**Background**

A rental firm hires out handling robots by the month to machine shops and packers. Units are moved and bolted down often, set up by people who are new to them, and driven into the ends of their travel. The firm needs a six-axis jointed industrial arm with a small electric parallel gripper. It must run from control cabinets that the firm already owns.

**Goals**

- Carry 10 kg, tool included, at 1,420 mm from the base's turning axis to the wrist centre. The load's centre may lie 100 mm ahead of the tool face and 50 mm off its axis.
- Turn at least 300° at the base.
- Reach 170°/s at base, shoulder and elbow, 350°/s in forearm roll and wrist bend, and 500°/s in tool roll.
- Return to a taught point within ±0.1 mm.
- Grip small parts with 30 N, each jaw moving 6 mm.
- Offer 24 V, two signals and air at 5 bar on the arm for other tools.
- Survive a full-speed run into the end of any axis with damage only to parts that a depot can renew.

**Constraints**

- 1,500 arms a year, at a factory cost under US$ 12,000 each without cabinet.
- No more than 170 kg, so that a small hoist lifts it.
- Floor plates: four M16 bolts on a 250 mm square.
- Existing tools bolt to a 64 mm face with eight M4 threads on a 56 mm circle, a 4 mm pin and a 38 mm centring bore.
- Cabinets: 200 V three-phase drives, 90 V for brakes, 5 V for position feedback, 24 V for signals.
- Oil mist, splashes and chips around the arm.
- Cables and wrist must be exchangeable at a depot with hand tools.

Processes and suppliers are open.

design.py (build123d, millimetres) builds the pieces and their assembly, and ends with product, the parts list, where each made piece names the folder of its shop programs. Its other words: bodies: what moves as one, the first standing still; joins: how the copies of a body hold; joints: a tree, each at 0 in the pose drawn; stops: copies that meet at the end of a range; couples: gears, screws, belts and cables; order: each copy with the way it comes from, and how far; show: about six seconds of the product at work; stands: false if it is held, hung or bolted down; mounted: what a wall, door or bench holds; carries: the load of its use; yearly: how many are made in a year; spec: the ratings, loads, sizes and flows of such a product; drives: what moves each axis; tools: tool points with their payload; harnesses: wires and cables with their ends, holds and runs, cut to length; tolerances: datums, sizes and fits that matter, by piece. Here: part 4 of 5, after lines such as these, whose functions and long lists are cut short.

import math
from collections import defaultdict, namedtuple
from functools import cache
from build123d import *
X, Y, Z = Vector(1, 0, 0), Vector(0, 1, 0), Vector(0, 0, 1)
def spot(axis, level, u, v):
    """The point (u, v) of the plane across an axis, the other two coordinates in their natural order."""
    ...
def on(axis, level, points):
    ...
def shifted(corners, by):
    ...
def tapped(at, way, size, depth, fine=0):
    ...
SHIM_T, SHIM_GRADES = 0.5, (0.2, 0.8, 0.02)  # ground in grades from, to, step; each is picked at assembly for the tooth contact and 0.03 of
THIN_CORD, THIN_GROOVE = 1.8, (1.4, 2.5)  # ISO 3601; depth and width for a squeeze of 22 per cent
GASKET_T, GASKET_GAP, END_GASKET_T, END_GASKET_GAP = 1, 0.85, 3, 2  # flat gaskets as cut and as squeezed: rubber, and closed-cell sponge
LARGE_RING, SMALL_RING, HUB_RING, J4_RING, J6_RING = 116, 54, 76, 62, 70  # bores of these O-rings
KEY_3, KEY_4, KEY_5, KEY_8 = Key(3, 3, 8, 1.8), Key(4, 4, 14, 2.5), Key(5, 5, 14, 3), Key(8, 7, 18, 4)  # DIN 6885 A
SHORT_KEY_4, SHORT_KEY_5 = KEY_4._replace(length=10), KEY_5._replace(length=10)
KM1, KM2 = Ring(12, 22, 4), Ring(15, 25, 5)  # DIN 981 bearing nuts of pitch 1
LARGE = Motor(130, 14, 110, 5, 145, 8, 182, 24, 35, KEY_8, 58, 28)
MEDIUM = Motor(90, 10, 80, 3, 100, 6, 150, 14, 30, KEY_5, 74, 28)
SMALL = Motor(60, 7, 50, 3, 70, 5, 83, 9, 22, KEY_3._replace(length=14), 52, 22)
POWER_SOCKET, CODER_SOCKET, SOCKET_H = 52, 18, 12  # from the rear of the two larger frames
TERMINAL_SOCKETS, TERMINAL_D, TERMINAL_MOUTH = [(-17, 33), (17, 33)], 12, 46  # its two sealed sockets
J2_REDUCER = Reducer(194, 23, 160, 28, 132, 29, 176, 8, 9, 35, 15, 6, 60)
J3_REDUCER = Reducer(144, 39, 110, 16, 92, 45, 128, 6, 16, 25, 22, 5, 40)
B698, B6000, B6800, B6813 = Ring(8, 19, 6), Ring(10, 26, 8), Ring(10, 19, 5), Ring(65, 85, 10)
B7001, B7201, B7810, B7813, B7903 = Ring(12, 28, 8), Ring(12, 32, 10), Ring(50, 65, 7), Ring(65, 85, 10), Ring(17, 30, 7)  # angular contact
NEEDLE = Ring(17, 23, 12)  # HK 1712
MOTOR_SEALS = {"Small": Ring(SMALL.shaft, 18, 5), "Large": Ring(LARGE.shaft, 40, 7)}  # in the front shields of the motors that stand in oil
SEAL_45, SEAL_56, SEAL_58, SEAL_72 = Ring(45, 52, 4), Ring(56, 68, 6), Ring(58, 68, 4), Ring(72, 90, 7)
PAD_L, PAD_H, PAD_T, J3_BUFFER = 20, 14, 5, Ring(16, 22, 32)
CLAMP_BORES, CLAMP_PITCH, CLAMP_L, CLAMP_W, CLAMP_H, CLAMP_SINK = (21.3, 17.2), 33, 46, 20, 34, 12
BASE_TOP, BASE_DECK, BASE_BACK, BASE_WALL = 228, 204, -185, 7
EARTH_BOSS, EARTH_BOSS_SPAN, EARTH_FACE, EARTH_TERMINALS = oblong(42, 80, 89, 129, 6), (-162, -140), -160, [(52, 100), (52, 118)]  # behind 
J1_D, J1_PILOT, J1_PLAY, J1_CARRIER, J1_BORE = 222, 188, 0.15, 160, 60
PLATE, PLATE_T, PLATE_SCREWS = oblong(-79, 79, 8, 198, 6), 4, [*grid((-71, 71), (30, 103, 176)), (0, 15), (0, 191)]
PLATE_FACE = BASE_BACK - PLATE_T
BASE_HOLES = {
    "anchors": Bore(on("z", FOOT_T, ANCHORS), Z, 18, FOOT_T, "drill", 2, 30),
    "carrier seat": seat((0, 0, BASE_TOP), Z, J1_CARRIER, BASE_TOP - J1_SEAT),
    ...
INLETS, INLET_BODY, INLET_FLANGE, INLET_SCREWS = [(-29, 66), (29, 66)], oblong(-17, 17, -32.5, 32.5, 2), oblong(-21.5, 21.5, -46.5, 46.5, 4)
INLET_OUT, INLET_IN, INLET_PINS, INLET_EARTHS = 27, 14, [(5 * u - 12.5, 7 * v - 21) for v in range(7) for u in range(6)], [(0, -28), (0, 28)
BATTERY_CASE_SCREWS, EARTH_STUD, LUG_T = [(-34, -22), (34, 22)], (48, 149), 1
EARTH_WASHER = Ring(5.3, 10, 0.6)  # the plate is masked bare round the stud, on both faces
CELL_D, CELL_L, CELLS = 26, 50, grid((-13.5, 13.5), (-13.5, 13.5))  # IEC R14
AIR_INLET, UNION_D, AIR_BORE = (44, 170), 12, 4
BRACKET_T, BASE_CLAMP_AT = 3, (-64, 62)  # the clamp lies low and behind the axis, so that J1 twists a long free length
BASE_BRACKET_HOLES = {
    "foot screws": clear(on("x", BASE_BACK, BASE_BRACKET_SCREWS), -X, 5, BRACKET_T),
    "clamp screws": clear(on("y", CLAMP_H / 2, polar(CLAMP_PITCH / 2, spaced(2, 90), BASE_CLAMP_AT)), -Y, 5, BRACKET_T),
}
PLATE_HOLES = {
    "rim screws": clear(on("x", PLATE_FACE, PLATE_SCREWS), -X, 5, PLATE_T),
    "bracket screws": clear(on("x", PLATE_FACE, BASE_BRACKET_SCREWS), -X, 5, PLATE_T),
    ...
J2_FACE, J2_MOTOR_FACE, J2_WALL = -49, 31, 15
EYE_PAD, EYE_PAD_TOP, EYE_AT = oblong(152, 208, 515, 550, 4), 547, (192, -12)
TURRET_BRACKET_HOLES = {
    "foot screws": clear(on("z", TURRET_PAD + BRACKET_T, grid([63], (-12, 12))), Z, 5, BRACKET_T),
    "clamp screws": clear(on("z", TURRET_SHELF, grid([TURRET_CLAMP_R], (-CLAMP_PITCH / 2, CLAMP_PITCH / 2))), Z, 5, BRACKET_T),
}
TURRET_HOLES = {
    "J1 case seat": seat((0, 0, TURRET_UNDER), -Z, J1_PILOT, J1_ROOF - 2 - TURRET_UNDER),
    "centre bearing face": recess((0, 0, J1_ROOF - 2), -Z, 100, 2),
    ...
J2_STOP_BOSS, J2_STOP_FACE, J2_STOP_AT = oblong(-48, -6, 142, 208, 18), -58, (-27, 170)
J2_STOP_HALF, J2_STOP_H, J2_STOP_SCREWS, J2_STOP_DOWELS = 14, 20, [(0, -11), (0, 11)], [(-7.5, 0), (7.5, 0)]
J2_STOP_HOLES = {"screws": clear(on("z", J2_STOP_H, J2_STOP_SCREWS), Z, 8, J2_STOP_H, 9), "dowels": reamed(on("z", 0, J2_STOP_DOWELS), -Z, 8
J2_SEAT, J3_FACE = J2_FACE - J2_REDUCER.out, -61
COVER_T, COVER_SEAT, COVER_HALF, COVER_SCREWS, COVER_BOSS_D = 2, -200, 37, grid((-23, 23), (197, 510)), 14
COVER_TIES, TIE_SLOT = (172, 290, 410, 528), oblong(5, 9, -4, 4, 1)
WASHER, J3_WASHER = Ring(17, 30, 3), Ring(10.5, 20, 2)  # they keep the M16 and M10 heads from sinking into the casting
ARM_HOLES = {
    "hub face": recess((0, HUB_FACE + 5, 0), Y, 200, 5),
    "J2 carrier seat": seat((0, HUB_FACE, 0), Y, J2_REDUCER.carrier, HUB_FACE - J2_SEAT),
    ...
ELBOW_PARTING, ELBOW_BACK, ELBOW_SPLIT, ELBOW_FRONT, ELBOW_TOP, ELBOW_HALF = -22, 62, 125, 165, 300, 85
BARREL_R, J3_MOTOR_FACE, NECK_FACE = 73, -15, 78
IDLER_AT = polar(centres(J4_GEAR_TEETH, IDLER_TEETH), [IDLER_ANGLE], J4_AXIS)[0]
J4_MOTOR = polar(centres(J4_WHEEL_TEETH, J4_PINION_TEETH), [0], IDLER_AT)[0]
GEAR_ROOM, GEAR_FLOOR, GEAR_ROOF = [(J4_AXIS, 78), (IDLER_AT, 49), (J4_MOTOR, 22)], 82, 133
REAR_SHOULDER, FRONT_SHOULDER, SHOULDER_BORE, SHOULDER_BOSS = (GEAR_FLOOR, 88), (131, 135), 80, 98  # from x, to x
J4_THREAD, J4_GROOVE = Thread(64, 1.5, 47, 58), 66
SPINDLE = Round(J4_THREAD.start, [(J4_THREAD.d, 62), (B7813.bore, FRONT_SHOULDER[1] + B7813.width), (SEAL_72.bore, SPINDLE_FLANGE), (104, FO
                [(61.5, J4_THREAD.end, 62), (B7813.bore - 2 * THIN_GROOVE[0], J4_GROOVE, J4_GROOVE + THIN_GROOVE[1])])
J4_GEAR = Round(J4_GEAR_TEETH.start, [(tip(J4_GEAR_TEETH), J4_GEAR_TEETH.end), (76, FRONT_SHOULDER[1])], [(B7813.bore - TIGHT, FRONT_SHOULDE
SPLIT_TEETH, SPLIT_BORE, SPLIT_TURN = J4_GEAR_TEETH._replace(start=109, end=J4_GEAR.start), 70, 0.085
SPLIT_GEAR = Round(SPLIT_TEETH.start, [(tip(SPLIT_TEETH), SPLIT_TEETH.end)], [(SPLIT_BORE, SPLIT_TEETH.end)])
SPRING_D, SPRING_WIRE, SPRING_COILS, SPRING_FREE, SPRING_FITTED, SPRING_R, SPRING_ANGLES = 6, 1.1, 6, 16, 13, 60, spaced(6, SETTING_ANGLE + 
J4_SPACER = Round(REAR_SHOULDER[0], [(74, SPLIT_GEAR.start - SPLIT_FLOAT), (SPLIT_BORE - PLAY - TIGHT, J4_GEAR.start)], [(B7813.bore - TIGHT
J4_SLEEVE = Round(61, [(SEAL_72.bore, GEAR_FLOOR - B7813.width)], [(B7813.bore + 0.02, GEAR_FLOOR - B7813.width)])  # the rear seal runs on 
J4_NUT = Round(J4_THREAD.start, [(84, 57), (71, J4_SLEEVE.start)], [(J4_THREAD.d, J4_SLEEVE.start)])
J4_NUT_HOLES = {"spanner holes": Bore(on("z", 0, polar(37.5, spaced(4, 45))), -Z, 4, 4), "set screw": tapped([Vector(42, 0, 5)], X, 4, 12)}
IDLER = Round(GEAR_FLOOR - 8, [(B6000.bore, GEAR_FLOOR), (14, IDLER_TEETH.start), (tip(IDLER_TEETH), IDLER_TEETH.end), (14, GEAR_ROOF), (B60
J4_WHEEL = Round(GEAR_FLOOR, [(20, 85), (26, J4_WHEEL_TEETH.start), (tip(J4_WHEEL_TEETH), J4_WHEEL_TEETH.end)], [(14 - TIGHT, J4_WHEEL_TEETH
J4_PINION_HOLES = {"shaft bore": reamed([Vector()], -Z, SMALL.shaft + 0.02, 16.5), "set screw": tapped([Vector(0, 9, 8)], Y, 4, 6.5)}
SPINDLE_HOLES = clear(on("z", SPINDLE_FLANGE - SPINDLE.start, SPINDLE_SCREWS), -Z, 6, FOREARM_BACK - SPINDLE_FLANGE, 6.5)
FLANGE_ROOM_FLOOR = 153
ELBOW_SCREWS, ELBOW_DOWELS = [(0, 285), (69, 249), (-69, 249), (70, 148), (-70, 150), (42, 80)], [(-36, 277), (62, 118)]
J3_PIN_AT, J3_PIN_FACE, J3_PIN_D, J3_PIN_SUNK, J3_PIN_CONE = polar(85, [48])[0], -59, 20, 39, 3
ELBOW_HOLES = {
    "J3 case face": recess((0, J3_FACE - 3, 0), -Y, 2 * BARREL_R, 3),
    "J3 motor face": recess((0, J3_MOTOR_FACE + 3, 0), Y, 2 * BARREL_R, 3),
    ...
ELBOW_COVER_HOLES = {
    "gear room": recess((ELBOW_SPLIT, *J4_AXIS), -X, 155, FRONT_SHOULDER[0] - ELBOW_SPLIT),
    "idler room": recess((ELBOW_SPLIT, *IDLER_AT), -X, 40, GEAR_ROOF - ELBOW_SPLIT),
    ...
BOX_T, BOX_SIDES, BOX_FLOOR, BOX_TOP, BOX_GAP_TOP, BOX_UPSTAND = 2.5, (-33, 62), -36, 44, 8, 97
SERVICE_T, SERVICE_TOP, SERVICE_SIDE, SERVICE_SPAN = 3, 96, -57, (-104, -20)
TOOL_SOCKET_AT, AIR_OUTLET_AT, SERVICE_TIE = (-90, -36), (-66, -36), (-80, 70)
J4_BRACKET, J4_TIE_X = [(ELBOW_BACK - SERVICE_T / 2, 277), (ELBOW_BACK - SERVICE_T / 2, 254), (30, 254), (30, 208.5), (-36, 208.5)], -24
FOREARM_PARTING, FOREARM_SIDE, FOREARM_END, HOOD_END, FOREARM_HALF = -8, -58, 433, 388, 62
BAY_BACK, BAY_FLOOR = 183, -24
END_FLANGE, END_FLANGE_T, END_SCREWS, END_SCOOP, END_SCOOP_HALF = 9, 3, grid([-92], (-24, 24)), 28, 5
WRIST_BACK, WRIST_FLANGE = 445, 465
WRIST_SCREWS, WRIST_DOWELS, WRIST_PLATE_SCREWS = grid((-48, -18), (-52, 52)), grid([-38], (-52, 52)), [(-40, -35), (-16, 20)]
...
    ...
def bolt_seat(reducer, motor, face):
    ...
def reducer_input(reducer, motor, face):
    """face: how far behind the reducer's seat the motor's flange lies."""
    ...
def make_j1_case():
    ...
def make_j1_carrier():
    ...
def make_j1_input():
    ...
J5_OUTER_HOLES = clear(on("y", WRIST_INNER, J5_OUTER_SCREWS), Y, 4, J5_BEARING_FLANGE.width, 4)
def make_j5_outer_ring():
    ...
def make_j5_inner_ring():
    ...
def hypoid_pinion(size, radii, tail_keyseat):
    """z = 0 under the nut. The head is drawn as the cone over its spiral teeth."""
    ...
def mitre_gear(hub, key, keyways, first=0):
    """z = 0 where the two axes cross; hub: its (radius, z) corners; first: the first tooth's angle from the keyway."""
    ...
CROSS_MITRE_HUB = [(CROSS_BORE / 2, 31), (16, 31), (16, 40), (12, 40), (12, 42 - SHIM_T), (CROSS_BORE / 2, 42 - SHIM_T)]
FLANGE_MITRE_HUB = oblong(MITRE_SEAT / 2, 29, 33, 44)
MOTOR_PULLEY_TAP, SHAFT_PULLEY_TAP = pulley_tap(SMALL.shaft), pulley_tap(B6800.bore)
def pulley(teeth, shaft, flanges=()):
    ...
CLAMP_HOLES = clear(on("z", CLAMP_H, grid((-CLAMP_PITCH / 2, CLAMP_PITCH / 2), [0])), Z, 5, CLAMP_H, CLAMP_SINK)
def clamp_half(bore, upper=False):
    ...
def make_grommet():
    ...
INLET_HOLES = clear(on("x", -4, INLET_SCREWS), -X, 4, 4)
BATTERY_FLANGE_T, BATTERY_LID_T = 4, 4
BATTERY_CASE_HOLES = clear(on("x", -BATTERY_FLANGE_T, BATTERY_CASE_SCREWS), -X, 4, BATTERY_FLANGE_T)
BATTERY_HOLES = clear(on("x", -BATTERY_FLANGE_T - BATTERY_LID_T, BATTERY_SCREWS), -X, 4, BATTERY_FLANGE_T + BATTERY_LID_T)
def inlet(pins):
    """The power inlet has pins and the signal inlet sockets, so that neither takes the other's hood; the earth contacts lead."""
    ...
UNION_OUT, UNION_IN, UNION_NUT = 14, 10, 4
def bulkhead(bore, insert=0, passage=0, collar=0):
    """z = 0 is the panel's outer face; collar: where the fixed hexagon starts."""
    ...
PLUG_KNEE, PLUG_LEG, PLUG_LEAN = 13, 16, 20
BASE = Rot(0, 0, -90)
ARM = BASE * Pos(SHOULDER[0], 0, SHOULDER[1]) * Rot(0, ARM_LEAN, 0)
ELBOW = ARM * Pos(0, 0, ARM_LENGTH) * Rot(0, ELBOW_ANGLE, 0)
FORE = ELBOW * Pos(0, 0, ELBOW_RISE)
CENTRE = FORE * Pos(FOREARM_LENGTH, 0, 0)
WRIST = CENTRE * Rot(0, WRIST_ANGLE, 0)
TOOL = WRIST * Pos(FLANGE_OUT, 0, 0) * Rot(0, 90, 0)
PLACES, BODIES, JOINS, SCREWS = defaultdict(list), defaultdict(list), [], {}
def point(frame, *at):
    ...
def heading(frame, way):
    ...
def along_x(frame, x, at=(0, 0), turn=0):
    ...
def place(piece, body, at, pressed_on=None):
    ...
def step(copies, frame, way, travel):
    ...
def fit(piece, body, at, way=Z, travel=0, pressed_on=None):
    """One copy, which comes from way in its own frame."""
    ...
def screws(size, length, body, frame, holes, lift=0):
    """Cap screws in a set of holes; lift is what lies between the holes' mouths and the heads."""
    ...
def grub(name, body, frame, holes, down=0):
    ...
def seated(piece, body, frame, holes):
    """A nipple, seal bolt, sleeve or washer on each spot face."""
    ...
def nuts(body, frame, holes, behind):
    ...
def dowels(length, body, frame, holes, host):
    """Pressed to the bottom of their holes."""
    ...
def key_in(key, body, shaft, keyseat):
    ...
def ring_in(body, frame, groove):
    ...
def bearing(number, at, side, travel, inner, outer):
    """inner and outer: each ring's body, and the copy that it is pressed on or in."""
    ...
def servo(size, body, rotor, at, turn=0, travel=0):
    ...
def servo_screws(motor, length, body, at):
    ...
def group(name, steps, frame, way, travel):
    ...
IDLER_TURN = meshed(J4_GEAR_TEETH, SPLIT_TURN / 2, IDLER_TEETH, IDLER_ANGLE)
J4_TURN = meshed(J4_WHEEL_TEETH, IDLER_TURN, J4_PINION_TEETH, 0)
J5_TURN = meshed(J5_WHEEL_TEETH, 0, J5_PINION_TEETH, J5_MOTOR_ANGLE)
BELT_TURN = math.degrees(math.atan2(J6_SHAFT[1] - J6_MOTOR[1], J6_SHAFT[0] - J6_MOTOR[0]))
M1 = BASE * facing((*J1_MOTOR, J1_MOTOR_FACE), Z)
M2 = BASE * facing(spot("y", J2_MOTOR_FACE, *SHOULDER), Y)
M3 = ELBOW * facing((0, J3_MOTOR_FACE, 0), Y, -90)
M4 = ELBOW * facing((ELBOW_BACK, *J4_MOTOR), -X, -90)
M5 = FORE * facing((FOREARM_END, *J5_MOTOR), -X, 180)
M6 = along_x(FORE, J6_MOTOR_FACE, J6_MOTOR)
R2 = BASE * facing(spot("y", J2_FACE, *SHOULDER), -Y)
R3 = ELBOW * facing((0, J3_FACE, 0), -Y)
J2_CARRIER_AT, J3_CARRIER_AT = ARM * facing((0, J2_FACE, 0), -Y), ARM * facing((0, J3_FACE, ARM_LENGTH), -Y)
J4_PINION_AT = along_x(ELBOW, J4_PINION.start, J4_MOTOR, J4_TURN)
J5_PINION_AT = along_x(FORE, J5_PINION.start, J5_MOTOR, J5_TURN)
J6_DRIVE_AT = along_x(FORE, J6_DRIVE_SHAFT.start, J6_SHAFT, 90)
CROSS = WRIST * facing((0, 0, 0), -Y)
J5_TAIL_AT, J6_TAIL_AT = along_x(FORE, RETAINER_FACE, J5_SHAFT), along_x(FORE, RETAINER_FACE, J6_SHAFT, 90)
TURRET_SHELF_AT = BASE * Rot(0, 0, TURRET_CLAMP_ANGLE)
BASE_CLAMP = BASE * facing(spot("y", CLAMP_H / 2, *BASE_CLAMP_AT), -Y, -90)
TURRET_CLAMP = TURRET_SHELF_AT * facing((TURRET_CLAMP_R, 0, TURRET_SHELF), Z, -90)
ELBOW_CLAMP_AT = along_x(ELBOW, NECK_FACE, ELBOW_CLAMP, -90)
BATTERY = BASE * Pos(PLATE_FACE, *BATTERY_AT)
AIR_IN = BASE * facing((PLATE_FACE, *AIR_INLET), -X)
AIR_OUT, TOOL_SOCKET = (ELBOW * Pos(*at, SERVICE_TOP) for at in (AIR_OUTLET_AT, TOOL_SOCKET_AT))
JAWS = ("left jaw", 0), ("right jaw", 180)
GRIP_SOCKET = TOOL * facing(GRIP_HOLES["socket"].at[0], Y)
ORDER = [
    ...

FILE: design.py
    servo("Large", "turret", "J2 rotor", M2, travel=75),
    servo_screws(LARGE, 25, "turret", M2),
    screws(J2_REDUCER.bolt, J2_REDUCER.bolt_l, "J2 rotor", R2, tapped([Z * bolt_seat(J2_REDUCER, LARGE, J2_MOTOR_FACE - J2_FACE)], Z, 6, 0)),
    *[s for at in (M1 * Pos(0, 0, LARGE.length), M2 * Pos(0, 0, LARGE.length))
      for s in (fit("Encoder cap gasket", "turret", at, Z, 40), fit("Encoder cap", "turret", at * Pos(0, 0, GASKET_GAP), Z, 40), screws(4, 16, "turret", at * Pos(0, 0, GASKET_GAP), CAP_HOLES))],
    fit("Eye bolt", "turret", BASE * Pos(*EYE_AT, EYE_PAD_TOP), Z, 20),
    seated("Grease nipple", "turret", BASE, TURRET_HOLES["J1 inlet"]),
    *[seated("Seal bolt", "turret", BASE, TURRET_HOLES[f"{axis} outlet"]) for axis in ("J1", "J2")],
    *group("lower arm", [
        fit("Lower arm", "arm", ARM),
        dowels(20, "arm", ARM, ARM_HOLES["stop dowels"], "Lower arm-1"),
        fit("J2 stop block", "arm", (stop := ARM * facing(spot("y", J2_STOP_FACE, *J2_STOP_AT), Y)), Z, 20),
        screws(8, 25, "arm", stop, J2_STOP_HOLES["screws"]),
        *[fit("Buffer pad", "arm", stop * facing((s * J2_STOP_HALF, s * (PAD_L / 2 + 1), J2_STOP_H - PAD_H / 2), X * s), Z, 10) for s in (1, -1)],
    ], ARM, -Y, 80),
    seated("Washer", "arm", ARM, ARM_HOLES["J2 screws"]),
    screws(16, 60, "arm", ARM, ARM_HOLES["J2 screws"], WASHER.width),
    seated("Grease nipple", "arm", ARM, ARM_HOLES["J2 inlet"]),
    # elbow and J3
    *group("elbow", [
        fit("Elbow housing", "elbow", ELBOW),
        fit("Lip seal 25", "elbow", ELBOW * facing((0, J3_MOTOR_FACE - 7, 0), -Y), -Z, 30, "Elbow housing-1"),
        *group("J3 reducer", [
            {"put": [place("J3 reducer case", "elbow", R3), place("J3 reducer carrier", "arm", J3_CARRIER_AT), place("J3 reducer input", "J3 rotor", R3)]},
            dowels(20, "arm", J3_CARRIER_AT, J3_CARRIER_DOWELS, "J3 reducer carrier-1"),
            fit("J3 O-ring", "elbow", R3 * Pos(0, 0, -O_RING_AT), -Z, 45),
        ], R3, Z, 60),
        screws(6, 35, "elbow", R3, case_holes(J3_REDUCER)),
        fit("J3 stop pin", "elbow", (pin := ELBOW * facing(spot("y", J3_PIN_FACE + J3_PIN_SUNK, *J3_PIN_AT), -Y)), Z, 85, "Elbow housing-1"),
        fit("J3 buffer", "elbow", pin * Pos(0, 0, J3_PIN_SUNK + J3_PIN_CONE), Z, 45, "J3 stop pin-1"),
        servo("Medium", "elbow", "J3 rotor", M3, 90, 45),
        servo_screws(MEDIUM, 20, "elbow", M3),
        screws(J3_REDUCER.bolt, J3_REDUCER.bolt_l, "J3 rotor", R3, tapped([Z * bolt_seat(J3_REDUCER, MEDIUM, J3_MOTOR_FACE - J3_FACE)], Z, 5, 0)),
    ], ELBOW, Y, 70),
    seated("J3 washer", "arm", ARM, ARM_HOLES["J3 screws"]),
    screws(10, 40, "arm", ARM, ARM_HOLES["J3 screws"], J3_WASHER.width),
    seated("Grease nipple", "arm", ARM, ARM_HOLES["J3 inlet"]),
    # J4 and forearm
    *group("J4 idler", [
        fit("J4 idler shaft", "J4 idler", (idler := along_x(ELBOW, IDLER.start, IDLER_AT, IDLER_TURN))),
        key_in(KEY_4, "J4 idler", idler, IDLER_KEYSEAT),
        fit("J4 idler wheel", "J4 idler", along_x(ELBOW, J4_WHEEL.start, IDLER_AT, IDLER_TURN), -Z, 40, "J4 idler shaft-1"),
        bearing(6000, idler, -1, 12, ("J4 idler", "J4 idler shaft-1"), ("elbow",)),
    ], ELBOW, X, 60),
    step([place("Dowel 6x16", "elbow", along_x(ELBOW, ELBOW_SPLIT - 10, at), "Elbow housing-1") for at in ELBOW_DOWELS], ELBOW, X, 15),
    *group("forearm", [
        fit("Forearm", "forearm", FORE),
        fit("Forearm cable bracket", "forearm", FORE, X, 145),
        screws(4, 10, "forearm", FORE, FOREARM_HOLES["cable bracket screws"], BRACKET_T),
        fit("J4 spindle", "forearm", (spindle := along_x(FORE, SPINDLE.start)), -Z, 10),
        screws(6, 16, "forearm", spindle, SPINDLE_HOLES),
        *group("elbow cover", [
            fit("Elbow cover", "elbow", ELBOW),
            bearing(7813, along_x(FORE, FRONT_SHOULDER[1]), 1, 35, ("forearm", "J4 spindle-1"), ("elbow", "Elbow cover-1")),
            fit("Lip seal 72", "elbow", FORE * facing((FLANGE_ROOM_FLOOR, 0, 0), -X), -Z, 25, "Elbow cover-1"),
            bearing(6000, along_x(ELBOW, GEAR_ROOF, IDLER_AT), -1, 20, ("J4 idler",), ("elbow", "Elbow cover-1")),
            bearing(698, along_x(ELBOW, GEAR_ROOF, J4_MOTOR), -1, 20, ("J4 rotor",), ("elbow", "Elbow cover-1")),
        ], ELBOW, -X, 125),
        {"put": key_in(KEY_8, "forearm", spindle, SPINDLE_KEYSEAT)["put"], "path": [heading(spindle, X * (KEY_8.sunk + 0.1)), heading(spindle, -Z * 20), heading(spindle, X * 10)]},
        fit("J4 ring gear", "forearm", along_x(FORE, J4_GEAR.start), -Z, 90, "J4 spindle-1"),
        step([place("J4 gear spring", "forearm", along_x(FORE, J4_GEAR.start, turn=angle) * facing((SPRING_R, -SPRING_FITTED / 2, 0), Y)) for angle in SPRING_ANGLES], FORE, -X, 10),
        fit("J4 split gear", "forearm", along_x(FORE, SPLIT_GEAR.start, turn=SPLIT_TURN), -Z, 72),
        fit("J4 spacer", "forearm", along_x(FORE, J4_SPACER.start), -Z, 72, "J4 spindle-1"),  # then the split gear is wound and pinned
    ], ELBOW, X, 90),
    screws(6, 60, "elbow", ELBOW, ELBOW_HOLES["cover screws"]),
    bearing(7813, along_x(FORE, REAR_SHOULDER[0] - B7813.width), -1, 40, ("forearm",), ("elbow", "Elbow housing-1")),
    fit(f"O-ring {J4_RING}", "forearm", along_x(FORE, J4_GROOVE + THIN_GROOVE[1] / 2), -Z, 25),
    fit("J4 seal sleeve", "forearm", along_x(FORE, J4_SLEEVE.start), -Z, 30),
    fit("Lip seal 72", "elbow", along_x(FORE, ELBOW_BACK), -Z, 25, "Elbow housing-1"),
    fit("J4 ring nut", "forearm", along_x(FORE, J4_NUT.start), -Z, 25),
    grub("Set screw M4x5", "forearm", along_x(FORE, J4_NUT.start), J4_NUT_HOLES["set screw"], 5),
    seated("Seal bolt", "elbow", ELBOW, ELBOW_COVER_HOLES["setting port"]),  # once the setting pin is drawn
    ring_in("elbow", ELBOW, ELBOW_HOLES["J4 motor O-ring"]),
    *group("J4 motor", [
        servo("Small", "elbow", "J4 rotor", M4, 90 - J4_TURN),
        fit("J4 pinion", "J4 rotor", J4_PINION_AT, Z, 25),
        grub("Set screw M4x4", "J4 rotor", J4_PINION_AT, J4_PINION_HOLES["set screw"], 0.5),
    ], M4, Z, 85),
    servo_screws(SMALL, 16, "elbow", M4),
    seated("Grease nipple", "elbow", ELBOW, ELBOW_HOLES["J4 inlet"]),
    *[seated("Seal bolt", "elbow", ELBOW, ELBOW_HOLES[f"{axis} outlet"]) for axis in ("J3", "J4")],
    # J6 motor, belt and drive shaft
    *group("J6 drive", [
        fit("J6 motor bracket", "forearm", FORE),
        bearing(6800, along_x(FORE, J6_MOTOR_FACE - B6800.width, J6_SHAFT), 1, 25, ("J6 pinion",), ("forearm", "J6 motor bracket-1")),
        servo("Small", "forearm", "J6 rotor", M6, travel=45),
        step([place("J6 nut bar", "forearm", along_x(FORE, J6_PLATE - NUT_BAR_T, J6_MOTOR) * Pos(s * NUT_BAR_PITCH / 2, 0, 0)) for s in (1, -1)], FORE, -X, 15),
        servo_screws(SMALL, 18, "forearm", M6),
        fit("J6 drive shaft", "J6 pinion", J6_DRIVE_AT, Z, 135),
        *[key_in(KEY_3, "J6 pinion", J6_DRIVE_AT, cut) for cut in J6_DRIVE_KEYSEATS.values()],
        fit("Shaft pulley", "J6 pinion", J6_DRIVE_AT, -Z, 20),
        grub("Set screw M4x4", "J6 pinion", J6_DRIVE_AT, SHAFT_PULLEY_TAP),
        *group("belt", [  # each pulley has one flange, on opposite sides: they keep the belt on, and let it slide over both
            fit("Belt", "forearm", along_x(FORE, PULLEY_X + (PULLEY_W - BELT_W) / 2, J6_MOTOR, BELT_TURN)),
            fit("Motor pulley", "J6 rotor", (driver := along_x(FORE, PULLEY_X, J6_MOTOR)), -Z, 20),
        ], FORE, -X, 20),
        grub("Set screw M4x4", "J6 rotor", driver, MOTOR_PULLEY_TAP),
        fit("J6 coupling", "J6 pinion", (coupling := along_x(FORE, J6_COUPLING.start, J6_SHAFT, 90)), Z, 20),
    ], FORE, -Y, 50),
    screws(4, 14, "forearm", FORE, FOREARM_HOLES["bracket screws"], J6_FOOT_T),
    # the wrist unit
    *group("wrist", [
        fit("Wrist housing", "forearm", FORE),
        step([place("J5 bearing outer", "forearm", CENTRE), place("J5 bearing inner", "wrist", WRIST)], FORE, Y, 25),
        screws(4, 8, "forearm", CENTRE, J5_OUTER_HOLES),
        fit("Lip seal 58", "forearm", CENTRE * facing((0, WRIST_INNER, 0), -Y), -Z, 10, "J5 bearing outer-1"),
        *group("J5 hub", [
            fit("Cross shaft", "J6 cross shaft", (cross := CROSS * Pos(0, 0, CROSS_SHAFT.start))),
            *[key_in(SHORT_KEY_5, "J6 cross shaft", cross, cut) for cut in CROSS_KEYSEATS[:2]],
            fit("Cross mitre gear", "J6 cross shaft", CROSS, Z, 60),
            fit("Cross shim", "J6 cross shaft", CROSS * Pos(0, 0, CROSS_MITRE_HUB[-1][1]), Z, 48),
            bearing(7903, CROSS * Pos(0, 0, CROSS_SPACER.start - B7903.width), 1, 48, ("J6 cross shaft", "Cross shaft-1"), ("wrist", "J5 hub-1")),
            fit("Cross spacer", "J6 cross shaft", CROSS * Pos(0, 0, CROSS_SPACER.start), Z, 40),
            fit("J5 hub", "wrist", CROSS * Pos(0, 0, J5_HUB.start), Z, 48),
            bearing(7903, CROSS * Pos(0, 0, J5_HUB.inside[1][1]), 1, 30, ("J6 cross shaft",), ("wrist", "J5 hub-1")),
            fit("Cross shim", "J6 cross shaft", CROSS * Pos(0, 0, -J5_RING_WEB - SHIM_T), Z, 25),
            *[key_in(SHORT_KEY_5, "J6 cross shaft", cross, cut) for cut in CROSS_KEYSEATS[2:]],
        ], FORE, Y, 45),
        fit("J5 ring shim", "wrist", CROSS * Pos(0, 0, -J5_LEDGE), Z, 40),
        fit("J5 hypoid ring", "wrist", WRIST, -Y, 40),
        step([place("Dowel 4x24", "wrist", CROSS * Pos(*at, J5_HUB.start), "J5 hub-1") for at in J5_DOWELS], CROSS, Z, 30),
        screws(4, 25, "wrist", WRIST, tapped(on("y", J5_RING_WEB, J5_INNER_SCREWS), -Y, 4, 0)),
        step([place("Needle bearing", "forearm", along_x(FORE, p.needle - NEEDLE.width, p.at), "Wrist housing-1") for p in PINIONS.values()], FORE, -X, 145),
        *[s for (axis, p), at in zip(PINIONS.items(), (J5_TAIL_AT, J6_TAIL_AT)) for s in group(f"{axis} pinion", [
            fit(f"{axis} hypoid pinion", f"{axis} pinion", at),
            fit("Pinion shim", f"{axis} pinion", at * Pos(0, 0, 2 * p.pair.width), -Z, 70),
            *[bearing(p.number, at * Pos(0, 0, z), -1, 70, (f"{axis} pinion", f"{axis} hypoid pinion-1"), ("forearm",)) for z in (p.pair.width, 0)],
            fit("Bearing nut 12", f"{axis} pinion", at * Rot(180, 0, 0), Z, 55),
        ], FORE, -X, 190)],
        fit("J6 hypoid ring", "J6 cross shaft", WRIST, -Y, 40),
        fit("Bearing nut 15", "J6 cross shaft", CROSS * Pos(0, 0, CROSS_THREAD.end - KM2.width), Z, 12),
        fit("Wrist cover", "forearm", FORE * SEAM.location, Z, 30),
        screws(4, 10, "forearm", FORE * SEAM.location, WRIST_COVER_HOLES["screws"]),
        fit("Sight glass", "forearm", FORE * SEAM.location * Pos(*SIGHT_GLASS, 13.5), Z, 10, "Wrist cover-1"),
        *[fit(piece, "forearm", FORE, -X, 50) for piece in ("Bearing retainer", "J6 bearing retainer")],
        screws(4, 16, "forearm", FORE, WRIST_HOLES["retainer screws"], RETAINER_T + RETAINER_NIP),
        fit("Key 3x3x8", "J5 pinion", along_x(FORE, J5_KEY, J5_SHAFT) * Pos(J5_TAIL_KEYSEAT.floor, 0, 0)) | {"path": [heading(FORE, Y * 3), heading(FORE, -X * 50)]},
        fit("J5 wheel", "J5 pinion", along_x(FORE, J5_WHEEL.start, J5_SHAFT), -Z, 15, "J5 hypoid pinion-1"),
        step([place("Dowel 6x36", "forearm", along_x(FORE, FOREARM_END - 8, at), "Wrist housing-1") for at in WRIST_DOWELS], FORE, -X, 20),
        fit("Wrist motor plate", "forearm", FORE, -X, 40),
        screws(5, 16, "forearm", FORE, WRIST_PLATE_HOLES["plate screws"]),
        fit("Lip seal 10", "forearm", along_x(FORE, FOREARM_END + 1, J6_SHAFT), -Z, 30, "Wrist motor plate-1"),
        key_in(KEY_3, "J6 pinion", J6_TAIL_AT, J6_TAIL_KEYSEAT),
        ring_in("forearm", FORE, WRIST_PLATE_HOLES["motor O-ring"]),
        *group("J5 motor", [
            servo("Small", "forearm", "J5 rotor", M5, 180 - J5_TURN),
            fit("J5 motor pinion", "J5 rotor", J5_PINION_AT, Z, 25),
            grub("Set screw M4x4", "J5 rotor", J5_PINION_AT, J5_PINION_HOLES["set screw"], 0.5),
        ], M5, Z, 30),
        servo_screws(SMALL, 14, "forearm", M5),
        *group("wrist body", [
            fit("Wrist body", "wrist", WRIST),
            fit("Lip seal 45", "wrist", along_x(WRIST, BODY_HOLES["seal seat"].at[0].X - SEAL_45.width), Z, 50, "Wrist body-1"),
            ring_in("wrist", WRIST, BODY_HOLES["hub O-ring"]),
        ], WRIST, Y, 40),
        screws(5, 20, "wrist", WRIST, BODY_HOLES["hub screws"]),
        *group("flange", [
            fit("Tool flange", "flange", along_x(WRIST, TOOL_FLANGE.start)),
            *group("J6 housing", [
                fit("J6 bearing housing", "wrist", along_x(WRIST, J6_HOUSING.start)),
                bearing(7810, along_x(WRIST, J6_HOUSING.inside[1][1]), 1, 20, ("flange", "Tool flange-1"), ("wrist", "J6 bearing housing-1")),
                fit("Lip seal 56", "wrist", WRIST * facing((J6_HOUSING.inside[3][1], 0, 0), -X), -Z, 10, "J6 bearing housing-1"),
            ], WRIST, -X, 70),
            fit("J6 spacer", "flange", along_x(WRIST, J6_SPACER.start), -Z, 50),
            bearing(7810, along_x(WRIST, J6_HOUSING.start), -1, 45, ("flange",), ("wrist", "J6 bearing housing-1")),
            fit("J6 ring nut", "flange", along_x(WRIST, J6_NUT.start), -Z, 40),
            grub("Set screw M4x5", "flange", along_x(WRIST, J6_NUT.start), J6_NUT_HOLES["set screw"], 2),
            key_in(SHORT_KEY_4, "flange", along_x(WRIST, TOOL_FLANGE.start), FLANGE_KEYSEAT),
            fit("Flange mitre gear", "flange", along_x(WRIST, 0), -Z, 25, "Tool flange-1"),  # shrunk on over its key; the teeth thrust it against its shoulder
            fit("J6 seal sleeve", "flange", along_x(WRIST, J6_SLEEVE.start), -Z, 15, "Tool flange-1"),  # with sealant
            fit("J6 housing shim", "wrist", along_x(WRIST, BODY_END), -Z, 50),
            fit(f"O-ring {J6_RING}", "wrist", along_x(WRIST, J6_GROOVE + THIN_GROOVE[1] / 2), -Z, 50),
        ], WRIST, X, 55),
        screws(4, 45, "wrist", WRIST, BODY_HOLES["J6 screws"]),
        seated("Seal bolt", "wrist", WRIST, BODY_HOLES["oil filler"]),
        seated("Seal bolt", "forearm", FORE, WRIST_HOLES["oil drain"]),
    ], FORE, X, 115),
    screws(8, 50, "forearm", FORE, FOREARM_HOLES["wrist screws"], WRIST_FLANGE - FOREARM_END),
    grub("Set screw M4x4", "J6 pinion", coupling, J6_COUPLING_HOLES["set screws"]),
    # cable brackets at the elbow
    fit("Small cable clamp", "elbow", ELBOW_CLAMP_AT, -Y, 30),
    *group("service bracket", [
        fit("Service bracket", "elbow", ELBOW),
        fit("Air union", "elbow", AIR_OUT, Z, 15),
        fit("Bulkhead nut", "elbow", AIR_OUT * Pos(0, 0, -SERVICE_T), -Z, 12),
    ], ELBOW, Z, 40),
    screws(5, 12, "elbow", ELBOW, ELBOW_HOLES["service bracket screws"], SERVICE_T),
    fit("J4 cable bracket", "elbow", ELBOW, -X, 20),
    screws(5, 12, "elbow", ELBOW, ELBOW_HOLES["bracket screws"], SERVICE_T),
    # the harness is wired to the connector plate on the bench, fed up through J1 with it, and then clamped
    fit("Cable clamp", "turret", TURRET_CLAMP, Z, 10),
    fit("Plate gasket", "base", BASE, -X, 30),

    # its two earth lugs are screwed to the base through the window, while the plate still hangs on the wires
    step([place("Earth washer", "base", BASE * facing(p - X * LUG_T, -X)) for p in BASE_HOLES["earth terminals"].at], BASE, -X, 30),
    screws(5, 12, "base", BASE, BASE_HOLES["earth terminals"], LUG_T + EARTH_WASHER.width),
    *group("connector plate", [
        fit("Connector plate", "base", BASE),
        *[s for piece, at in zip(("Inlet socket", "Signal socket"), INLETS) for s in (fit(piece, "base", BASE * Pos(PLATE_FACE, *at), -X, 20), screws(4, 8, "base", BASE * Pos(PLATE_FACE, *at), INLET_HOLES))],
        fit("Air union", "base", AIR_IN, Z, 15),
        fit("Bulkhead nut", "base", AIR_IN * Pos(0, 0, -PLATE_T), -Z, 12),
        seated("Earth washer", "base", BASE, PLATE_HOLES["earth stud"]),
        screws(5, 14, "base", BASE, PLATE_HOLES["earth stud"], EARTH_WASHER.width),
        nuts("base", BASE, PLATE_HOLES["earth stud"], PLATE_T + LUG_T),
        fit("Battery case", "base", BATTERY, -X, 60),
        screws(4, 8, "base", BATTERY, BATTERY_CASE_HOLES),
        step([place("Cell", "base", along_x(BATTERY, -BATTERY_FLANGE_T, at)) for at in CELLS], BATTERY, -X, 55),
        fit("Battery lid", "base", BATTERY, -X, 10),
        screws(4, 12, "base", BATTERY, BATTERY_HOLES),
        fit("Base cable bracket", "base", BASE, X, 60),
        screws(5, 14, "base", BASE, PLATE_HOLES["bracket screws"]),
        nuts("base", BASE, BASE_BRACKET_HOLES["foot screws"], BRACKET_T),
        *[fit(half, "base", BASE_CLAMP, Z, 10) for half in ("Cable clamp", "Cable clamp cap")],
        screws(5, 35, "base", BASE_CLAMP, CLAMP_HOLES),
        nuts("base", BASE, BASE_BRACKET_HOLES["clamp screws"], BRACKET_T),
    ], BASE, -X, 150),
    screws(5, 12, "base", BASE, PLATE_HOLES["rim screws"]),
    fit("Cable clamp cap", "turret", TURRET_CLAMP, Z, 15),
    screws(5, 35, "turret", TURRET_CLAMP, CLAMP_HOLES),
    nuts("turret", TURRET_SHELF_AT, TURRET_BRACKET_HOLES["clamp screws"], BRACKET_T),
    fit("Small cable clamp cap", "elbow", ELBOW_CLAMP_AT, Z, 15),
    screws(5, 30, "elbow", ELBOW_CLAMP_AT, CLAMP_HOLES),
    fit("Grommet", "forearm", FORE * facing(spot("y", BAY_FLOOR, *LEAD_HOLE), Y), -Z, 45, "Forearm-1"),  # closed round the leads once their plugs are through
    fit("Tool socket", "elbow", TOOL_SOCKET, -Z, 20),  # it comes up with the harness, and goes into its bracket from below
    fit("Bulkhead nut", "elbow", TOOL_SOCKET * Pos(0, 0, UNION_NUT), Z, 16),
    # covers
    fit("Arm cable cover", "arm", ARM, -Y, 30),
    screws(6, 12, "arm", ARM, ARM_HOLES["cover screws"], COVER_T),
    fit("Elbow cable box", "elbow", ELBOW, X, 90),
    *[screws(5, 10, "elbow", ELBOW, holes["box screws"], BOX_T) for holes in (ELBOW_HOLES, ELBOW_COVER_HOLES)],
    fit("Forearm gasket", "forearm", FORE, -Y, 45),
    fit("Forearm end gasket", "forearm", FORE, -Y, 45),
    fit("Forearm cover", "forearm", FORE) | {"path": [heading(FORE, -X * 2), heading(FORE, -Y * 45)]},
    screws(3, 10, "forearm", FORE, WRIST_PLATE_HOLES["cover screws"], END_GASKET_GAP + END_FLANGE_T),
    screws(5, 12, "forearm", FORE, SIDE_COVER_HOLES),
    # gripper
    dowels(12, "flange", along_x(WRIST, TOOL_FLANGE.start), TOOL_FLANGE_HOLES["tool pin"], "Tool flange-1"),
    *group("gripper", [
        fit("Jaw guide", "flange", TOOL),
        step([place("Gearmotor", "flange", TOOL), place("Gearmotor shaft", "grip", TOOL)], TOOL, -Z, 20),
        screws(2, 8, "flange", TOOL, GUIDE_HOLES["motor screws"]),
        fit("Gripper housing", "flange", TOOL, -Z, 40),
        screws(3, 10, "flange", TOOL, GUIDE_HOLES["screws"]),
        *[fit("Jaw", body, TOOL * Rot(0, 0, turn), Y, 30) for body, turn in JAWS],
        *[fit("Stop pin", body, TOOL * Rot(0, 0, turn) * Pos(*STOP_PIN, RACK_END - STOP_PIN_L), Z, 25, f"Jaw-{k}") for k, (body, turn) in enumerate(JAWS, 1)],
        fit("Gripper pinion", "grip", TOOL * Pos(0, 0, GRIP_PINION.start), Z, 20),
        fit("Gripper socket", "flange", GRIP_SOCKET, Z, 12),
        fit("Gripper board", "flange", TOOL * Pos(0, 0, BOARD_SEAT - BOARD_T), -Z, 12),
        screws(2, 5, "flange", TOOL, GRIP_HOLES["board screws"], BOARD_T),
        fit("Gripper adapter", "flange", TOOL * Pos(0, 0, ADAPTER.start), -Z, 10),
        screws(3, 10, "flange", TOOL * Pos(0, 0, ADAPTER.start), ADAPTER_HOLES["gripper screws"]),
        *[s for body, turn in JAWS
          for s in (fit("Finger", body, TOOL * Rot(0, 0, turn), Y, 10), screws(3, 10, body, TOOL * Rot(0, 0, turn), JAW_HOLES, FINGER_HOLES.depth))],
    ], TOOL, Z, 15),
    screws(4, 10, "flange", TOOL * Pos(0, 0, ADAPTER.start), ADAPTER_HOLES["flange screws"]),
    fit("Gripper plug", "flange", GRIP_SOCKET, Z, 10, "Gripper socket-1"),  # it snaps over a bead and pulls off by hand
]

# ================================================================ wiring
# The controller's cabinet holds the six amplifiers, the brake relays and the stop circuit, which cuts the drives and drops the brakes.
# Power inlet:  200 V three-phase from each amplifier; J1 and J2 9 A (25 A peak), J3 4.5 A (12 A), J4 to J6 2 A (6 A);
#               90 V 0.2 A for each brake on a pair of its own, so that one axis can be released alone.
# Earth:        from the inlet's leading contacts to a terminal in the base, from a second one to a stud on the connector plate, and through two welded splices to each motor.
# Signal inlet: 5 V 0.15 A, one serial pair and the screen of each pulse coder; 24 V, fused at 1 A in the cabinet, and two outputs for the gripper's board,
#               which limits its motor to 0.16 A.
# Battery:      6 V behind the fuse in its case, spliced to the pulse coders, which keeps their count while the cabinet is off.
PHASE_WIRES = {1: ("AWG14", 9), 2: ("AWG14", 9), 3: ("0.75 mm2", 4.5), 4: ("AWG22", 2), 5: ("AWG22", 2), 6: ("AWG22", 2)}
CODER_CORES = [("5V", "red", 0.15), ("0V", "black", 0.15), ("RQ+", "white", 0.02), ("RQ-", "blue", 0.02), ("SCREEN", "grey", 0)]
TOOL_CORES = [("+24V", "brown", 0.5), ("CLOSE", "white", 0.01), ("GND", "blue", 0.5), ("OPEN", "black", 0.01)]
JACKET, ARM_RUN = "grey sleeve 34", COVER_SEAT + 10
# Before and behind the grommet: the free length, then where the lead is led. Each takes a loop in the conduit, and rises between the two motors.
BAY_LEADS = {"coder 5": ((165, (362, 22, 5), (338, 44, -10), (314, 20, -31)), (126, (319, -56, -12), (321, -68, 24))),
             "motor 5": ((122, (350, 18, 0), (332, 34, -11), (315, 14, -22)), (110, (319, -47, -2), (323, -44, 27))),
             "motor 6": ((118, (356, 14, -6), (342, 29, -22), (327, 12, -33)), (126, (325, -56, -12), (322, -68, 24))),
             "coder 6": ((176, (373, 23, 5), (350, 46, -8), (325, 22, -21)), (112, (325, -49, -2), (320, -45, 28)))}


def end(copy, by, frame, at, out, **ways):
    return {"on": copy, "by": by, "at": point(frame, *at), "out": heading(frame, out), **{word: heading(frame, way) for word, way in ways.items()}}


def hold(frame, at, along, **by):
    return {**by, "at": point(frame, *at), "along": heading(frame, along)}


def led(frame, *points):
    return [point(frame, *p) for p in points]


def covered(cover, *via):
    return {"via": list(via), "cover": cover}


def inlet_end(copy, at):
    """One crimp contact to each wire."""
    frame = BASE * Pos(PLATE_FACE + INLET_IN, *at)
    return end(copy, "ferrule", frame, (0, 0, 0), X) | {"pins": {str(pin): point(frame, 0, *at) for pin, at in (*enumerate(INLET_PINS, 1), *zip(("PE1", "PE2"), INLET_EARTHS))}}


def round_plugs(axis, copy, motor, frame, power, leaves):
    return {f"{name} {axis}": end(copy, by, frame, (0, motor.frame / 2 + SOCKET_H, motor.length - back), Y, exit=leaves) for name, by, back in (("motor", power, POWER_SOCKET), ("coder", "M12 8", CODER_SOCKET))}


def small_plugs(axis, copy, frame):
    return {f"{name} {axis}": end(copy, by, frame, (*at, TERMINAL_MOUTH), Z) | {"keyed": f"coding key of J{axis}"}
            for name, by, at in zip(("motor", "coder"), ("push-pull 6", "push-pull 8"), TERMINAL_SOCKETS)}


def tool_wires(start, finish, size):
    return [[net, f"{start}.{pin}", f"{finish}.{pin}", f"{size} {colour}", amps] for pin, (net, colour, amps) in enumerate(TOOL_CORES, 1)]


def spliced(net, source, splice, name, pin, colour, amps, sizes):
    """A trunk through the two splices, and from them a wire to each axis; sizes: of these wires."""
    turret, elbow = f"turret splice.{splice}", f"elbow splice.{splice}"
    ways = [(source, turret, sizes[0]), (turret, elbow, sizes[2]), *[(turret if axis < 3 else elbow, f"{name} {axis}.{pin}", size) for axis, size in enumerate(sizes, 1)]]
    return [[net, a, b, f"{size} flex {colour}", amps] for a, b, size in ways]


HARNESSES = [
    {"name": "Arm", "after": "@connector plate",
     "ends": {
         "power": inlet_end("Inlet socket-1", INLETS[0]), "signal": inlet_end("Signal socket-1", INLETS[1]),
         "turret splice": hold(BASE, (-162, 30, 372), Y, by="splice", body="turret"), "elbow splice": hold(ELBOW, (40, 28, 54), -X, by="splice", body="elbow"),
         "battery": end("Battery case-1", "lead", BATTERY, (CELL_L, 0, -20), X, row=Y),
         "earth": end("Connector plate-1", "ring M5", BASE, (BASE_BACK, *EARTH_STUD), -Y, row=X),
         **{name: end("Base-1", "ring M5", BASE, (EARTH_FACE, *at), way, row=-X) for name, at, way in zip(("base earth", "base bond"), EARTH_TERMINALS, (-Z, Z))},
         "air in": end("Air union-2", "fitting", AIR_IN, (0, 0, -UNION_IN), -Z),
         "air out": end("Air union-1", "fitting", AIR_OUT, (0, 0, -UNION_IN), -Z),
         "tool": end("Tool socket-1", "lead", TOOL_SOCKET, (0, 0, -UNION_IN), -Z, row=X),
         **round_plugs(1, "Large motor-1", LARGE, M1, "M23 6", -X), **round_plugs(2, "Large motor-2", LARGE, M2, "M23 6", -X),
         **round_plugs(3, "Medium motor-1", MEDIUM, M3, "M17 6", X),
         **small_plugs(4, "Small motor-1", M4), **small_plugs(5, "Small motor-3", M5), **small_plugs(6, "Small motor-2", M6)},
     "holds": {
         "base clamp": hold(BASE_CLAMP, (0, 0, CLAMP_H / 2), Y, by="Cable clamp-2"),
         "turret clamp": hold(TURRET_CLAMP, (0, 0, CLAMP_H / 2), Y, by="Cable clamp-1", after="Cable clamp cap-2"),
         "motor fork": hold(BASE, (-110, 190, 370), Y),
         **{f"arm tie {k}": hold(ARM, (0, ARM_RUN, z), Z, tie="Arm cable cover-1") for k, z in enumerate(COVER_TIES, 1)},  # tied into the cover before this is screwed on
         "elbow clamp": hold(ELBOW_CLAMP_AT, (0, 0, CLAMP_H / 2), Y, by="Small cable clamp-1", after="Small cable clamp cap-1"),
         "turret cuff": hold(TURRET_CLAMP, (-8, 44, CLAMP_H / 2), (Y * 2 - X).normalized()), "elbow cuff": hold(ELBOW, (100, -104, 64), Y),
         "lower cuff": hold(ARM, (0, ARM_RUN - 8, 135), Z), "upper cuff": hold(ARM, (0, ARM_RUN - 46, 602), -Y),
         "service tie": hold(ELBOW, spot("y", J3_MOTOR_FACE + 12, *SERVICE_TIE), -X, tie="Service bracket-1"),
         "J4 tie": hold(FORE, (J4_TIE_X, 0, 0), X, tie="J4 cable bracket-1"),
         "forearm tie": hold(FORE, spot("y", FOREARM_PARTING + BRACKET_T + 7, *FOREARM_TIES[0]), X, tie="Forearm cable bracket-1"),
         **{f"{name} seal": hold(FORE, spot("y", BAY_FLOOR + GROMMET.width / 2, *at), -Y, by="Grommet-1", after="Grommet-1") for name, at in zip(BAY_LEADS, shifted(GROMMET_WAYS, LEAD_HOLE))}},
     "runs": [
         *[[start, 115, "base clamp"] for start in ("power", "signal")],
         ["power", 250, *led(BASE, (-135, -22, 100), (-100, 10, 102), (-90, 45, 75), (-120, 58, 42), (-158, 54, 52)), "base earth"],
         ["earth", 240, *led(BASE, (-170, 14, 156), (-125, 16, 178), (-95, 38, 186), (-115, 62, 184), (-155, 60, 160)), "base bond"],
         ["battery", 130, *led(BASE, (-112, -18, 115), (-110, -8, 80)), "base clamp"],
         ["air in", 220, *led(BASE, (-125, 46, 160), (-112, 44, 115), (-118, 18, 82)), "base clamp"],
         covered("braid", "base clamp", 515, *led(BASE, (-14, 0, 76), (0, 0, 120), (0, 0, 230), (0, 0, 330)), *led(TURRET_SHELF_AT, (16, 0, 392), (52, 0, 392)), "turret clamp"),
         covered("sleeve", "turret clamp", 150, *led(BASE, (-135, -55, 375), (-162, -25, 375)), "turret splice", 175, *led(BASE, (-130, 120, 368)), "motor fork"),
         covered("sleeve", "motor fork", 180, *led(BASE, (-110, 245, 410)), "motor 1"),
         covered("sleeve", "motor fork", 200, *led(BASE, (-105, 245, 430)), "coder 1"),
         covered("sleeve", "motor fork", 300, *led(BASE, (-70, 235, 360), (40, 225, 345)), "motor 2"),
         covered("sleeve", "motor fork", 295, *led(BASE, (-70, 240, 365), (40, 230, 355)), "coder 2"),
         covered("grey tape", "turret clamp", 46, "turret cuff"),
         covered(JACKET, "turret cuff", 630, *led(BASE, (-150, -120, 355), (-85, -215, 310), (20, -255, 315), (100, -245, 400), (105, -210, 510)), "lower cuff"),
         covered("braid", "lower cuff", 38, "arm tie 1", 119, "arm tie 2", 121, "arm tie 3", 119, "arm tie 4"),
         covered("grey tape", "arm tie 4", 103, *led(ARM, (0, ARM_RUN - 10, 586)), "upper cuff"),
         covered(JACKET, "upper cuff", 400, *led(ARM, (10, -290, 595), (55, -312, 580), (95, -260, 578), (125, -180, 595)), "elbow cuff"),
         covered("grey tape", "elbow cuff", 88, "elbow clamp"),
         covered("sleeve", "elbow clamp", 146, *led(ELBOW, (100, 20, 42), (100, 60, 53), (98, 83, 40)), "motor 3"),
         covered("sleeve", "elbow clamp", 170, *led(ELBOW, (92, 20, 42), (90, 70, 53), (88, 112, 40)), "coder 3"),
         covered("sleeve", "elbow clamp", 100, *led(ELBOW, (86, 14, 38)), "elbow splice", 135, *led(ELBOW, (-10, 15, 65)), "service tie"),
         *[covered("sleeve", "service tie", 200, *led(ELBOW, (-120, 25, 90), (-80, 65, 119)), name) for name in ("motor 4", "coder 4")],
         ["service tie", 125, *led(ELBOW, (-120, -12, 62), (-105, -34, 50)), "tool"],
         ["service tie", 200, *led(ELBOW, (-130, -15, 50), (-100, -34, 20)), "air out"],
         covered("sleeve", "service tie", 240, *led(ELBOW, (-130, 0, 110), (-115, 0, 175), (-65, 0, 200)), "J4 tie"),
         covered("braid", "J4 tie", 387, *led(FORE, (170, 3, 0)), "forearm tie"),
         *[covered("shrink", "forearm tie", before[0], *led(FORE, *before[1:]), f"{name} seal", behind[0], *led(FORE, *behind[1:]), name) for name, (before, behind) in BAY_LEADS.items()]],
     "wires": [
         *[[f"J{axis} {phase}", f"power.{3 * axis + pin - 3}", f"motor {axis}.{pin}", f"{size} flex {colour}", amps]
           for axis, (size, amps) in PHASE_WIRES.items() for pin, (phase, colour) in enumerate(zip("UVW", ("red", "white", "black")), 1)],
         *[[f"J{axis} {net}", f"power.{2 * axis + pin + 12}", f"motor {axis}.{pin}", f"AWG24 flex {colour}", 0.2]
           for axis in PHASE_WIRES for pin, net, colour in ((5, "BRAKE+", "orange"), (6, "BRAKE-", "grey"))],
         ["PE", "power.PE2", "base earth.1", "AWG14 flex green-yellow", 0], ["PE", "base bond.1", "earth.1", "AWG14 flex green-yellow", 0],
         *spliced("PE", "power.PE1", 1, "motor", 4, "green-yellow", 0, [size for size, _ in PHASE_WIRES.values()]),
         *spliced("+6V", "battery.1", 2, "coder", 6, "red", 0.01, ["AWG26"] * 6), *spliced("BATTERY 0V", "battery.2", 3, "coder", 7, "black", 0.01, ["AWG26"] * 6)],
     "cables": [
         *[{"kind": "5x0.14 screened twisted-pair robot cable", "d": 3.8, "from": "signal", "to": f"coder {axis}",
            "cores": [[f"J{axis} {net}", str(6 * axis + pin - 6), str(pin), colour, amps] for pin, (net, colour, amps) in enumerate(CODER_CORES, 1)]} for axis in PHASE_WIRES],
         {"kind": "4x0.14 robot cable", "d": 3.8, "from": "signal", "to": "tool", "cores": [[net, str(36 + pin), str(pin), *core] for pin, (net, *core) in enumerate(TOOL_CORES, 1)]},
         {"kind": "PU hose 6x4", "d": 6, "from": "air in", "to": "air out"}]},
    {"name": "Tool",
     "ends": {"robot": end("Tool socket-1", "M12 4", TOOL_SOCKET, (0, 0, UNION_OUT), Z),
              "gripper": end("Gripper socket-1", "M8 4", GRIP_SOCKET * Pos(0, 0, PLUG_KNEE) * Rot(PLUG_LEAN - 90, 0, 0), (0, 0, PLUG_LEG), Z) | {"drawn": "Gripper plug-1"}},
     "holds": {"J4 tie": hold(FORE, (J4_TIE_X - 7, 0, 12.5), X, tie="J4 cable bracket-1"), "forearm tie": hold(FORE, spot("y", FOREARM_PARTING + BRACKET_T + 2.5, *FOREARM_TIES[1]), X, tie="Forearm cable bracket-1")},
     "runs": [covered("sleeve", "robot", 115, *led(ELBOW, (-80, -22, 200)), "J4 tie", 462, *led(FORE, (170, 15, 0), (280, 0, -20)), "forearm tie",
                      490, *led(FORE, (475, 26, -20), (560, 45, 15), (645, 55, 40), (720, 60, 15), (722, 50, -35), (680, 44, -72)), "gripper")],
     "wires": tool_wires("robot", "gripper", "AWG22 flex")},
    {"name": "Gripper", "after": "Gripper socket-1",
     "ends": {"socket": end("Gripper socket-1", "lead", GRIP_SOCKET, (0, 0, GRIP_SOCKET_THREAD.end), -Z, row=X) | {"pitch": 1.2},
              "gearmotor": end("Gearmotor-1", "lead", TOOL, (0, 0, GRIP_END - GEARMOTOR_L), -Z, row=X) | {"pitch": 2},
              "in": {"board": "Gripper board-1", "ref": "J1"}, "out": {"board": "Gripper board-1", "ref": "J2"}},
     "runs": [["socket", 22, "in"], ["gearmotor", 31, "out"]],
     "wires": [*tool_wires("socket", "in", "AWG30 silicone"),
               ["M+", "out.1", "gearmotor.1", "AWG30 silicone red", 0.16], ["M-", "out.2", "gearmotor.2", "AWG30 silicone black", 0.16]]},
]


def copies(piece, shape):
    return [at * shape for at in PLACES[piece]]


if __name__ == "__main__":
    assembly = Compound(children=[
        *copies("Base", make_base()),  # Base
        *copies("Turret", make_turret()),  # Turret
        *copies("Lower arm", make_lower_arm()),  # Lower arm
        *copies("Elbow housing", make_elbow_housing()),  # Elbow housing
        *copies("Elbow cover", make_elbow_cover()),  # Elbow cover
        *copies("Forearm", make_forearm()),  # Forearm
        *copies("Wrist housing", make_wrist_housing()),  # Wrist housing
        *copies("Wrist cover", make_wrist_cover()),  # Wrist cover
        *copies("Wrist body", make_wrist_body()),  # Wrist body
        *copies("Forearm cover", make_forearm_cover()),  # Forearm cover
        *copies("Forearm gasket", make_side_gasket()),  # Forearm gasket
        *copies("Forearm end gasket", make_end_gasket()),  # Forearm end gasket
        *copies("Plate gasket", make_plate_gasket()),  # Plate gasket
        *copies("Encoder cap gasket", make_cap_gasket()),  # Encoder cap gasket
        *copies("Encoder cap", make_encoder_cap()),  # Encoder cap
        *copies("Cable tube", make_cable_tube()),  # Cable tube
        *copies("J1 centre gear", make_j1_wheel()),  # J1 centre gear
        *copies("J1 pinion", make_j1_pinion()),  # J1 pinion
        *copies("J4 spindle", make_j4_spindle()),  # J4 spindle
        *copies("J4 ring gear", make_j4_gear()),  # J4 ring gear
        *copies("J4 split gear", make_j4_split_gear()),  # J4 split gear
        *copies("J4 gear spring", make_j4_spring()),  # J4 gear spring
        *copies("J4 seal sleeve", make_j4_sleeve()),  # J4 seal sleeve
        *copies("J4 spacer", make_j4_spacer()),  # J4 spacer
        *copies("J4 ring nut", make_j4_nut()),  # J4 ring nut
        *copies("J4 idler shaft", make_j4_idler()),  # J4 idler shaft
        *copies("J4 idler wheel", make_j4_wheel()),  # J4 idler wheel
        *copies("J4 pinion", make_j4_pinion()),  # J4 pinion
        *copies("J5 wheel", make_j5_wheel()),  # J5 wheel
        *copies("J5 motor pinion", make_j5_pinion()),  # J5 motor pinion
        *copies("Cross spacer", make_cross_spacer()),  # Cross spacer
        *copies("J6 drive shaft", make_j6_drive_shaft()),  # J6 drive shaft
        *copies("J6 coupling", make_j6_coupling()),  # J6 coupling
        *copies("J5 hub", make_j5_hub()),  # J5 hub
        *copies("Cross shaft", make_cross_shaft()),  # Cross shaft
        *copies("J6 bearing housing", make_j6_housing()),  # J6 bearing housing
        *copies("Tool flange", make_tool_flange()),  # Tool flange
        *copies("J6 spacer", make_j6_spacer()),  # J6 spacer
        *copies("J6 seal sleeve", make_j6_sleeve()),  # J6 seal sleeve
        *copies("J6 ring nut", make_j6_nut()),  # J6 ring nut
        *copies("Gripper adapter", make_adapter()),  # Gripper adapter
        *copies("Gripper pinion", make_gripper_pinion()),  # Gripper pinion
        *copies("J2 stop post", make_j2_post()),  # J2 stop post
        *copies("J3 stop pin", make_j3_pin()),  # J3 stop pin
        *copies("J1 stop block", make_j1_stop()),  # J1 stop block
        *copies("J2 stop block", make_j2_stop()),  # J2 stop block
        *copies("Wrist motor plate", make_wrist_plate()),  # Wrist motor plate
        *copies("J6 motor bracket", make_j6_bracket()),  # J6 motor bracket
        *copies("Gripper housing", make_gripper_housing()),  # Gripper housing
        *copies("Jaw guide", make_jaw_guide()),  # Jaw guide
        *copies("Jaw", make_jaw()),  # Jaw
        *copies("Finger", make_finger()),  # Finger
        *copies("Gripper board", make_gripper_board()),  # Gripper board
        *copies("Connector plate", make_connector_plate()),  # Connector plate
        *copies("Base cable bracket", make_base_bracket()),  # Base cable bracket
        *copies("Turret cable bracket", make_turret_bracket()),  # Turret cable bracket
        *copies("Arm cable cover", make_cable_cover()),  # Arm cable cover
        *copies("Elbow cable box", make_cable_box()),  # Elbow cable box
        *copies("Service bracket", make_service_bracket()),  # Service bracket
        *copies("J4 cable bracket", make_j4_bracket()),  # J4 cable bracket
        *copies("Forearm cable bracket", make_lead_bracket()),  # Forearm cable bracket
        *copies("Pinion shim", shim(PINION_SHIM)),  # Pinion shim
        *copies("Cross shim", shim(CROSS_SHIM)),  # Cross shim
        *copies("J5 ring shim", shim(J5_RING_SHIM, J5_INNER_SCREWS + J5_DOWELS)),  # J5 ring shim
        *copies("J6 housing shim", shim(J6_SHIM, J6_SCREWS)),  # J6 housing shim
        *copies("J6 nut bar", make_nut_bar()),  # J6 nut bar
        *copies("Bearing retainer", make_retainer("J5")),  # Bearing retainer
        *copies("J6 bearing retainer", make_retainer("J6")),  # J6 bearing retainer
        *copies("Large motor", motor_stator(LARGE, MOTOR_SEALS["Large"])),  # Large motor
        *copies("Large motor seal", motor_seal(LARGE, MOTOR_SEALS["Large"])),  # Large motor seal
        *copies("Large rotor", motor_rotor(LARGE, J2_REDUCER)),  # Large rotor
        *copies("Large brake", motor_brake(LARGE)),  # Large brake
        *copies("Large pulse coder", pulse_coder(LARGE)),  # Large pulse coder
        *copies("Medium motor", motor_stator(MEDIUM)),  # Medium motor
        *copies("Medium rotor", motor_rotor(MEDIUM, J3_REDUCER)),  # Medium rotor
        *copies("Medium brake", motor_brake(MEDIUM)),  # Medium brake
        *copies("Medium pulse coder", pulse_coder(MEDIUM)),  # Medium pulse coder
        *copies("Small motor", motor_stator(SMALL, MOTOR_SEALS["Small"])),  # Small motor
        *copies("Small motor seal", motor_seal(SMALL, MOTOR_SEALS["Small"])),  # Small motor seal
        *copies("Small rotor", motor_rotor(SMALL)),  # Small rotor
        *copies("Small brake", motor_brake(SMALL)),  # Small brake
        *copies("Small pulse coder", pulse_coder(SMALL)),  # Small pulse coder
        *copies("J1 reducer case", make_j1_case()),  # J1 reducer case
        *copies("J1 reducer carrier", make_j1_carrier()),  # J1 reducer carrier
        *copies("J1 reducer input", make_j1_input()),  # J1 reducer input
        *copies("J1 O-ring", o_ring(J1_PILOT - 2 * O_RING_GROOVE[0], O_RING_CORD)),  # J1 O-ring
        *copies("J2 reducer case", reducer_case(J2_REDUCER)),  # J2 reducer case
        *copies("J2 reducer carrier", reducer_carrier(J2_REDUCER, J2_CARRIER_TAPS, J2_CARRIER_DOWELS)),  # J2 reducer carrier
        *copies("J2 reducer input", reducer_input(J2_REDUCER, LARGE, J2_MOTOR_FACE - J2_FACE)),  # J2 reducer input
        *copies("J2 O-ring", o_ring(J2_REDUCER.pilot - 2 * O_RING_GROOVE[0], O_RING_CORD)),  # J2 O-ring
        *copies("J3 reducer case", reducer_case(J3_REDUCER)),  # J3 reducer case
        *copies("J3 reducer carrier", reducer_carrier(J3_REDUCER, J3_CARRIER_TAPS, J3_CARRIER_DOWELS)),  # J3 reducer carrier
        *copies("J3 reducer input", reducer_input(J3_REDUCER, MEDIUM, J3_MOTOR_FACE - J3_FACE)),  # J3 reducer input
        *copies("J3 O-ring", o_ring(J3_REDUCER.pilot - 2 * O_RING_GROOVE[0], O_RING_CORD)),  # J3 O-ring
        *copies("J5 bearing outer", make_j5_outer_ring()),  # J5 bearing outer
        *copies("J5 bearing inner", make_j5_inner_ring()),  # J5 bearing inner
        *copies("J5 hypoid pinion", hypoid_pinion(PINIONS["J5"], J5_CROWN, J5_TAIL_KEYSEAT)),  # J5 hypoid pinion

        *copies("J6 hypoid pinion", hypoid_pinion(PINIONS["J6"], J6_CROWN, J6_TAIL_KEYSEAT)),  # J6 hypoid pinion
        *copies("Cross mitre gear", mitre_gear(CROSS_MITRE_HUB, KEY_5, 2)),  # Cross mitre gear
        *copies("Flange mitre gear", mitre_gear(FLANGE_MITRE_HUB, KEY_4, 1, 180 / MITRE_TEETH)),  # Flange mitre gear
        *copies("Motor pulley", pulley(PULLEY_TEETH[0], SMALL.shaft, (0,))),  # Motor pulley
        *copies("Shaft pulley", pulley(PULLEY_TEETH[1], B6800.bore, (PULLEY_W - 1,))),  # Shaft pulley
        *copies("Inlet socket", inlet(pins=True)),  # Inlet socket
        *copies("Signal socket", inlet(pins=False)),  # Signal socket
        *copies("Air union", bulkhead(6, passage=AIR_BORE)),  # Air union
        *copies("Tool socket", bulkhead(10, 8, collar=-SERVICE_T - UNION_NUT)),  # Tool socket
        *copies("Cable clamp", clamp_half(CLAMP_BORES[0])),  # Cable clamp
        *copies("Cable clamp cap", clamp_half(CLAMP_BORES[0], upper=True)),  # Cable clamp cap
        *copies("Small cable clamp", clamp_half(CLAMP_BORES[1])),  # Small cable clamp
        *copies("Small cable clamp cap", clamp_half(CLAMP_BORES[1], upper=True)),  # Small cable clamp cap
        *copies("Grommet", make_grommet()),  # Grommet
        *copies("Earth washer", plain_ring(EARTH_WASHER)),  # Earth washer
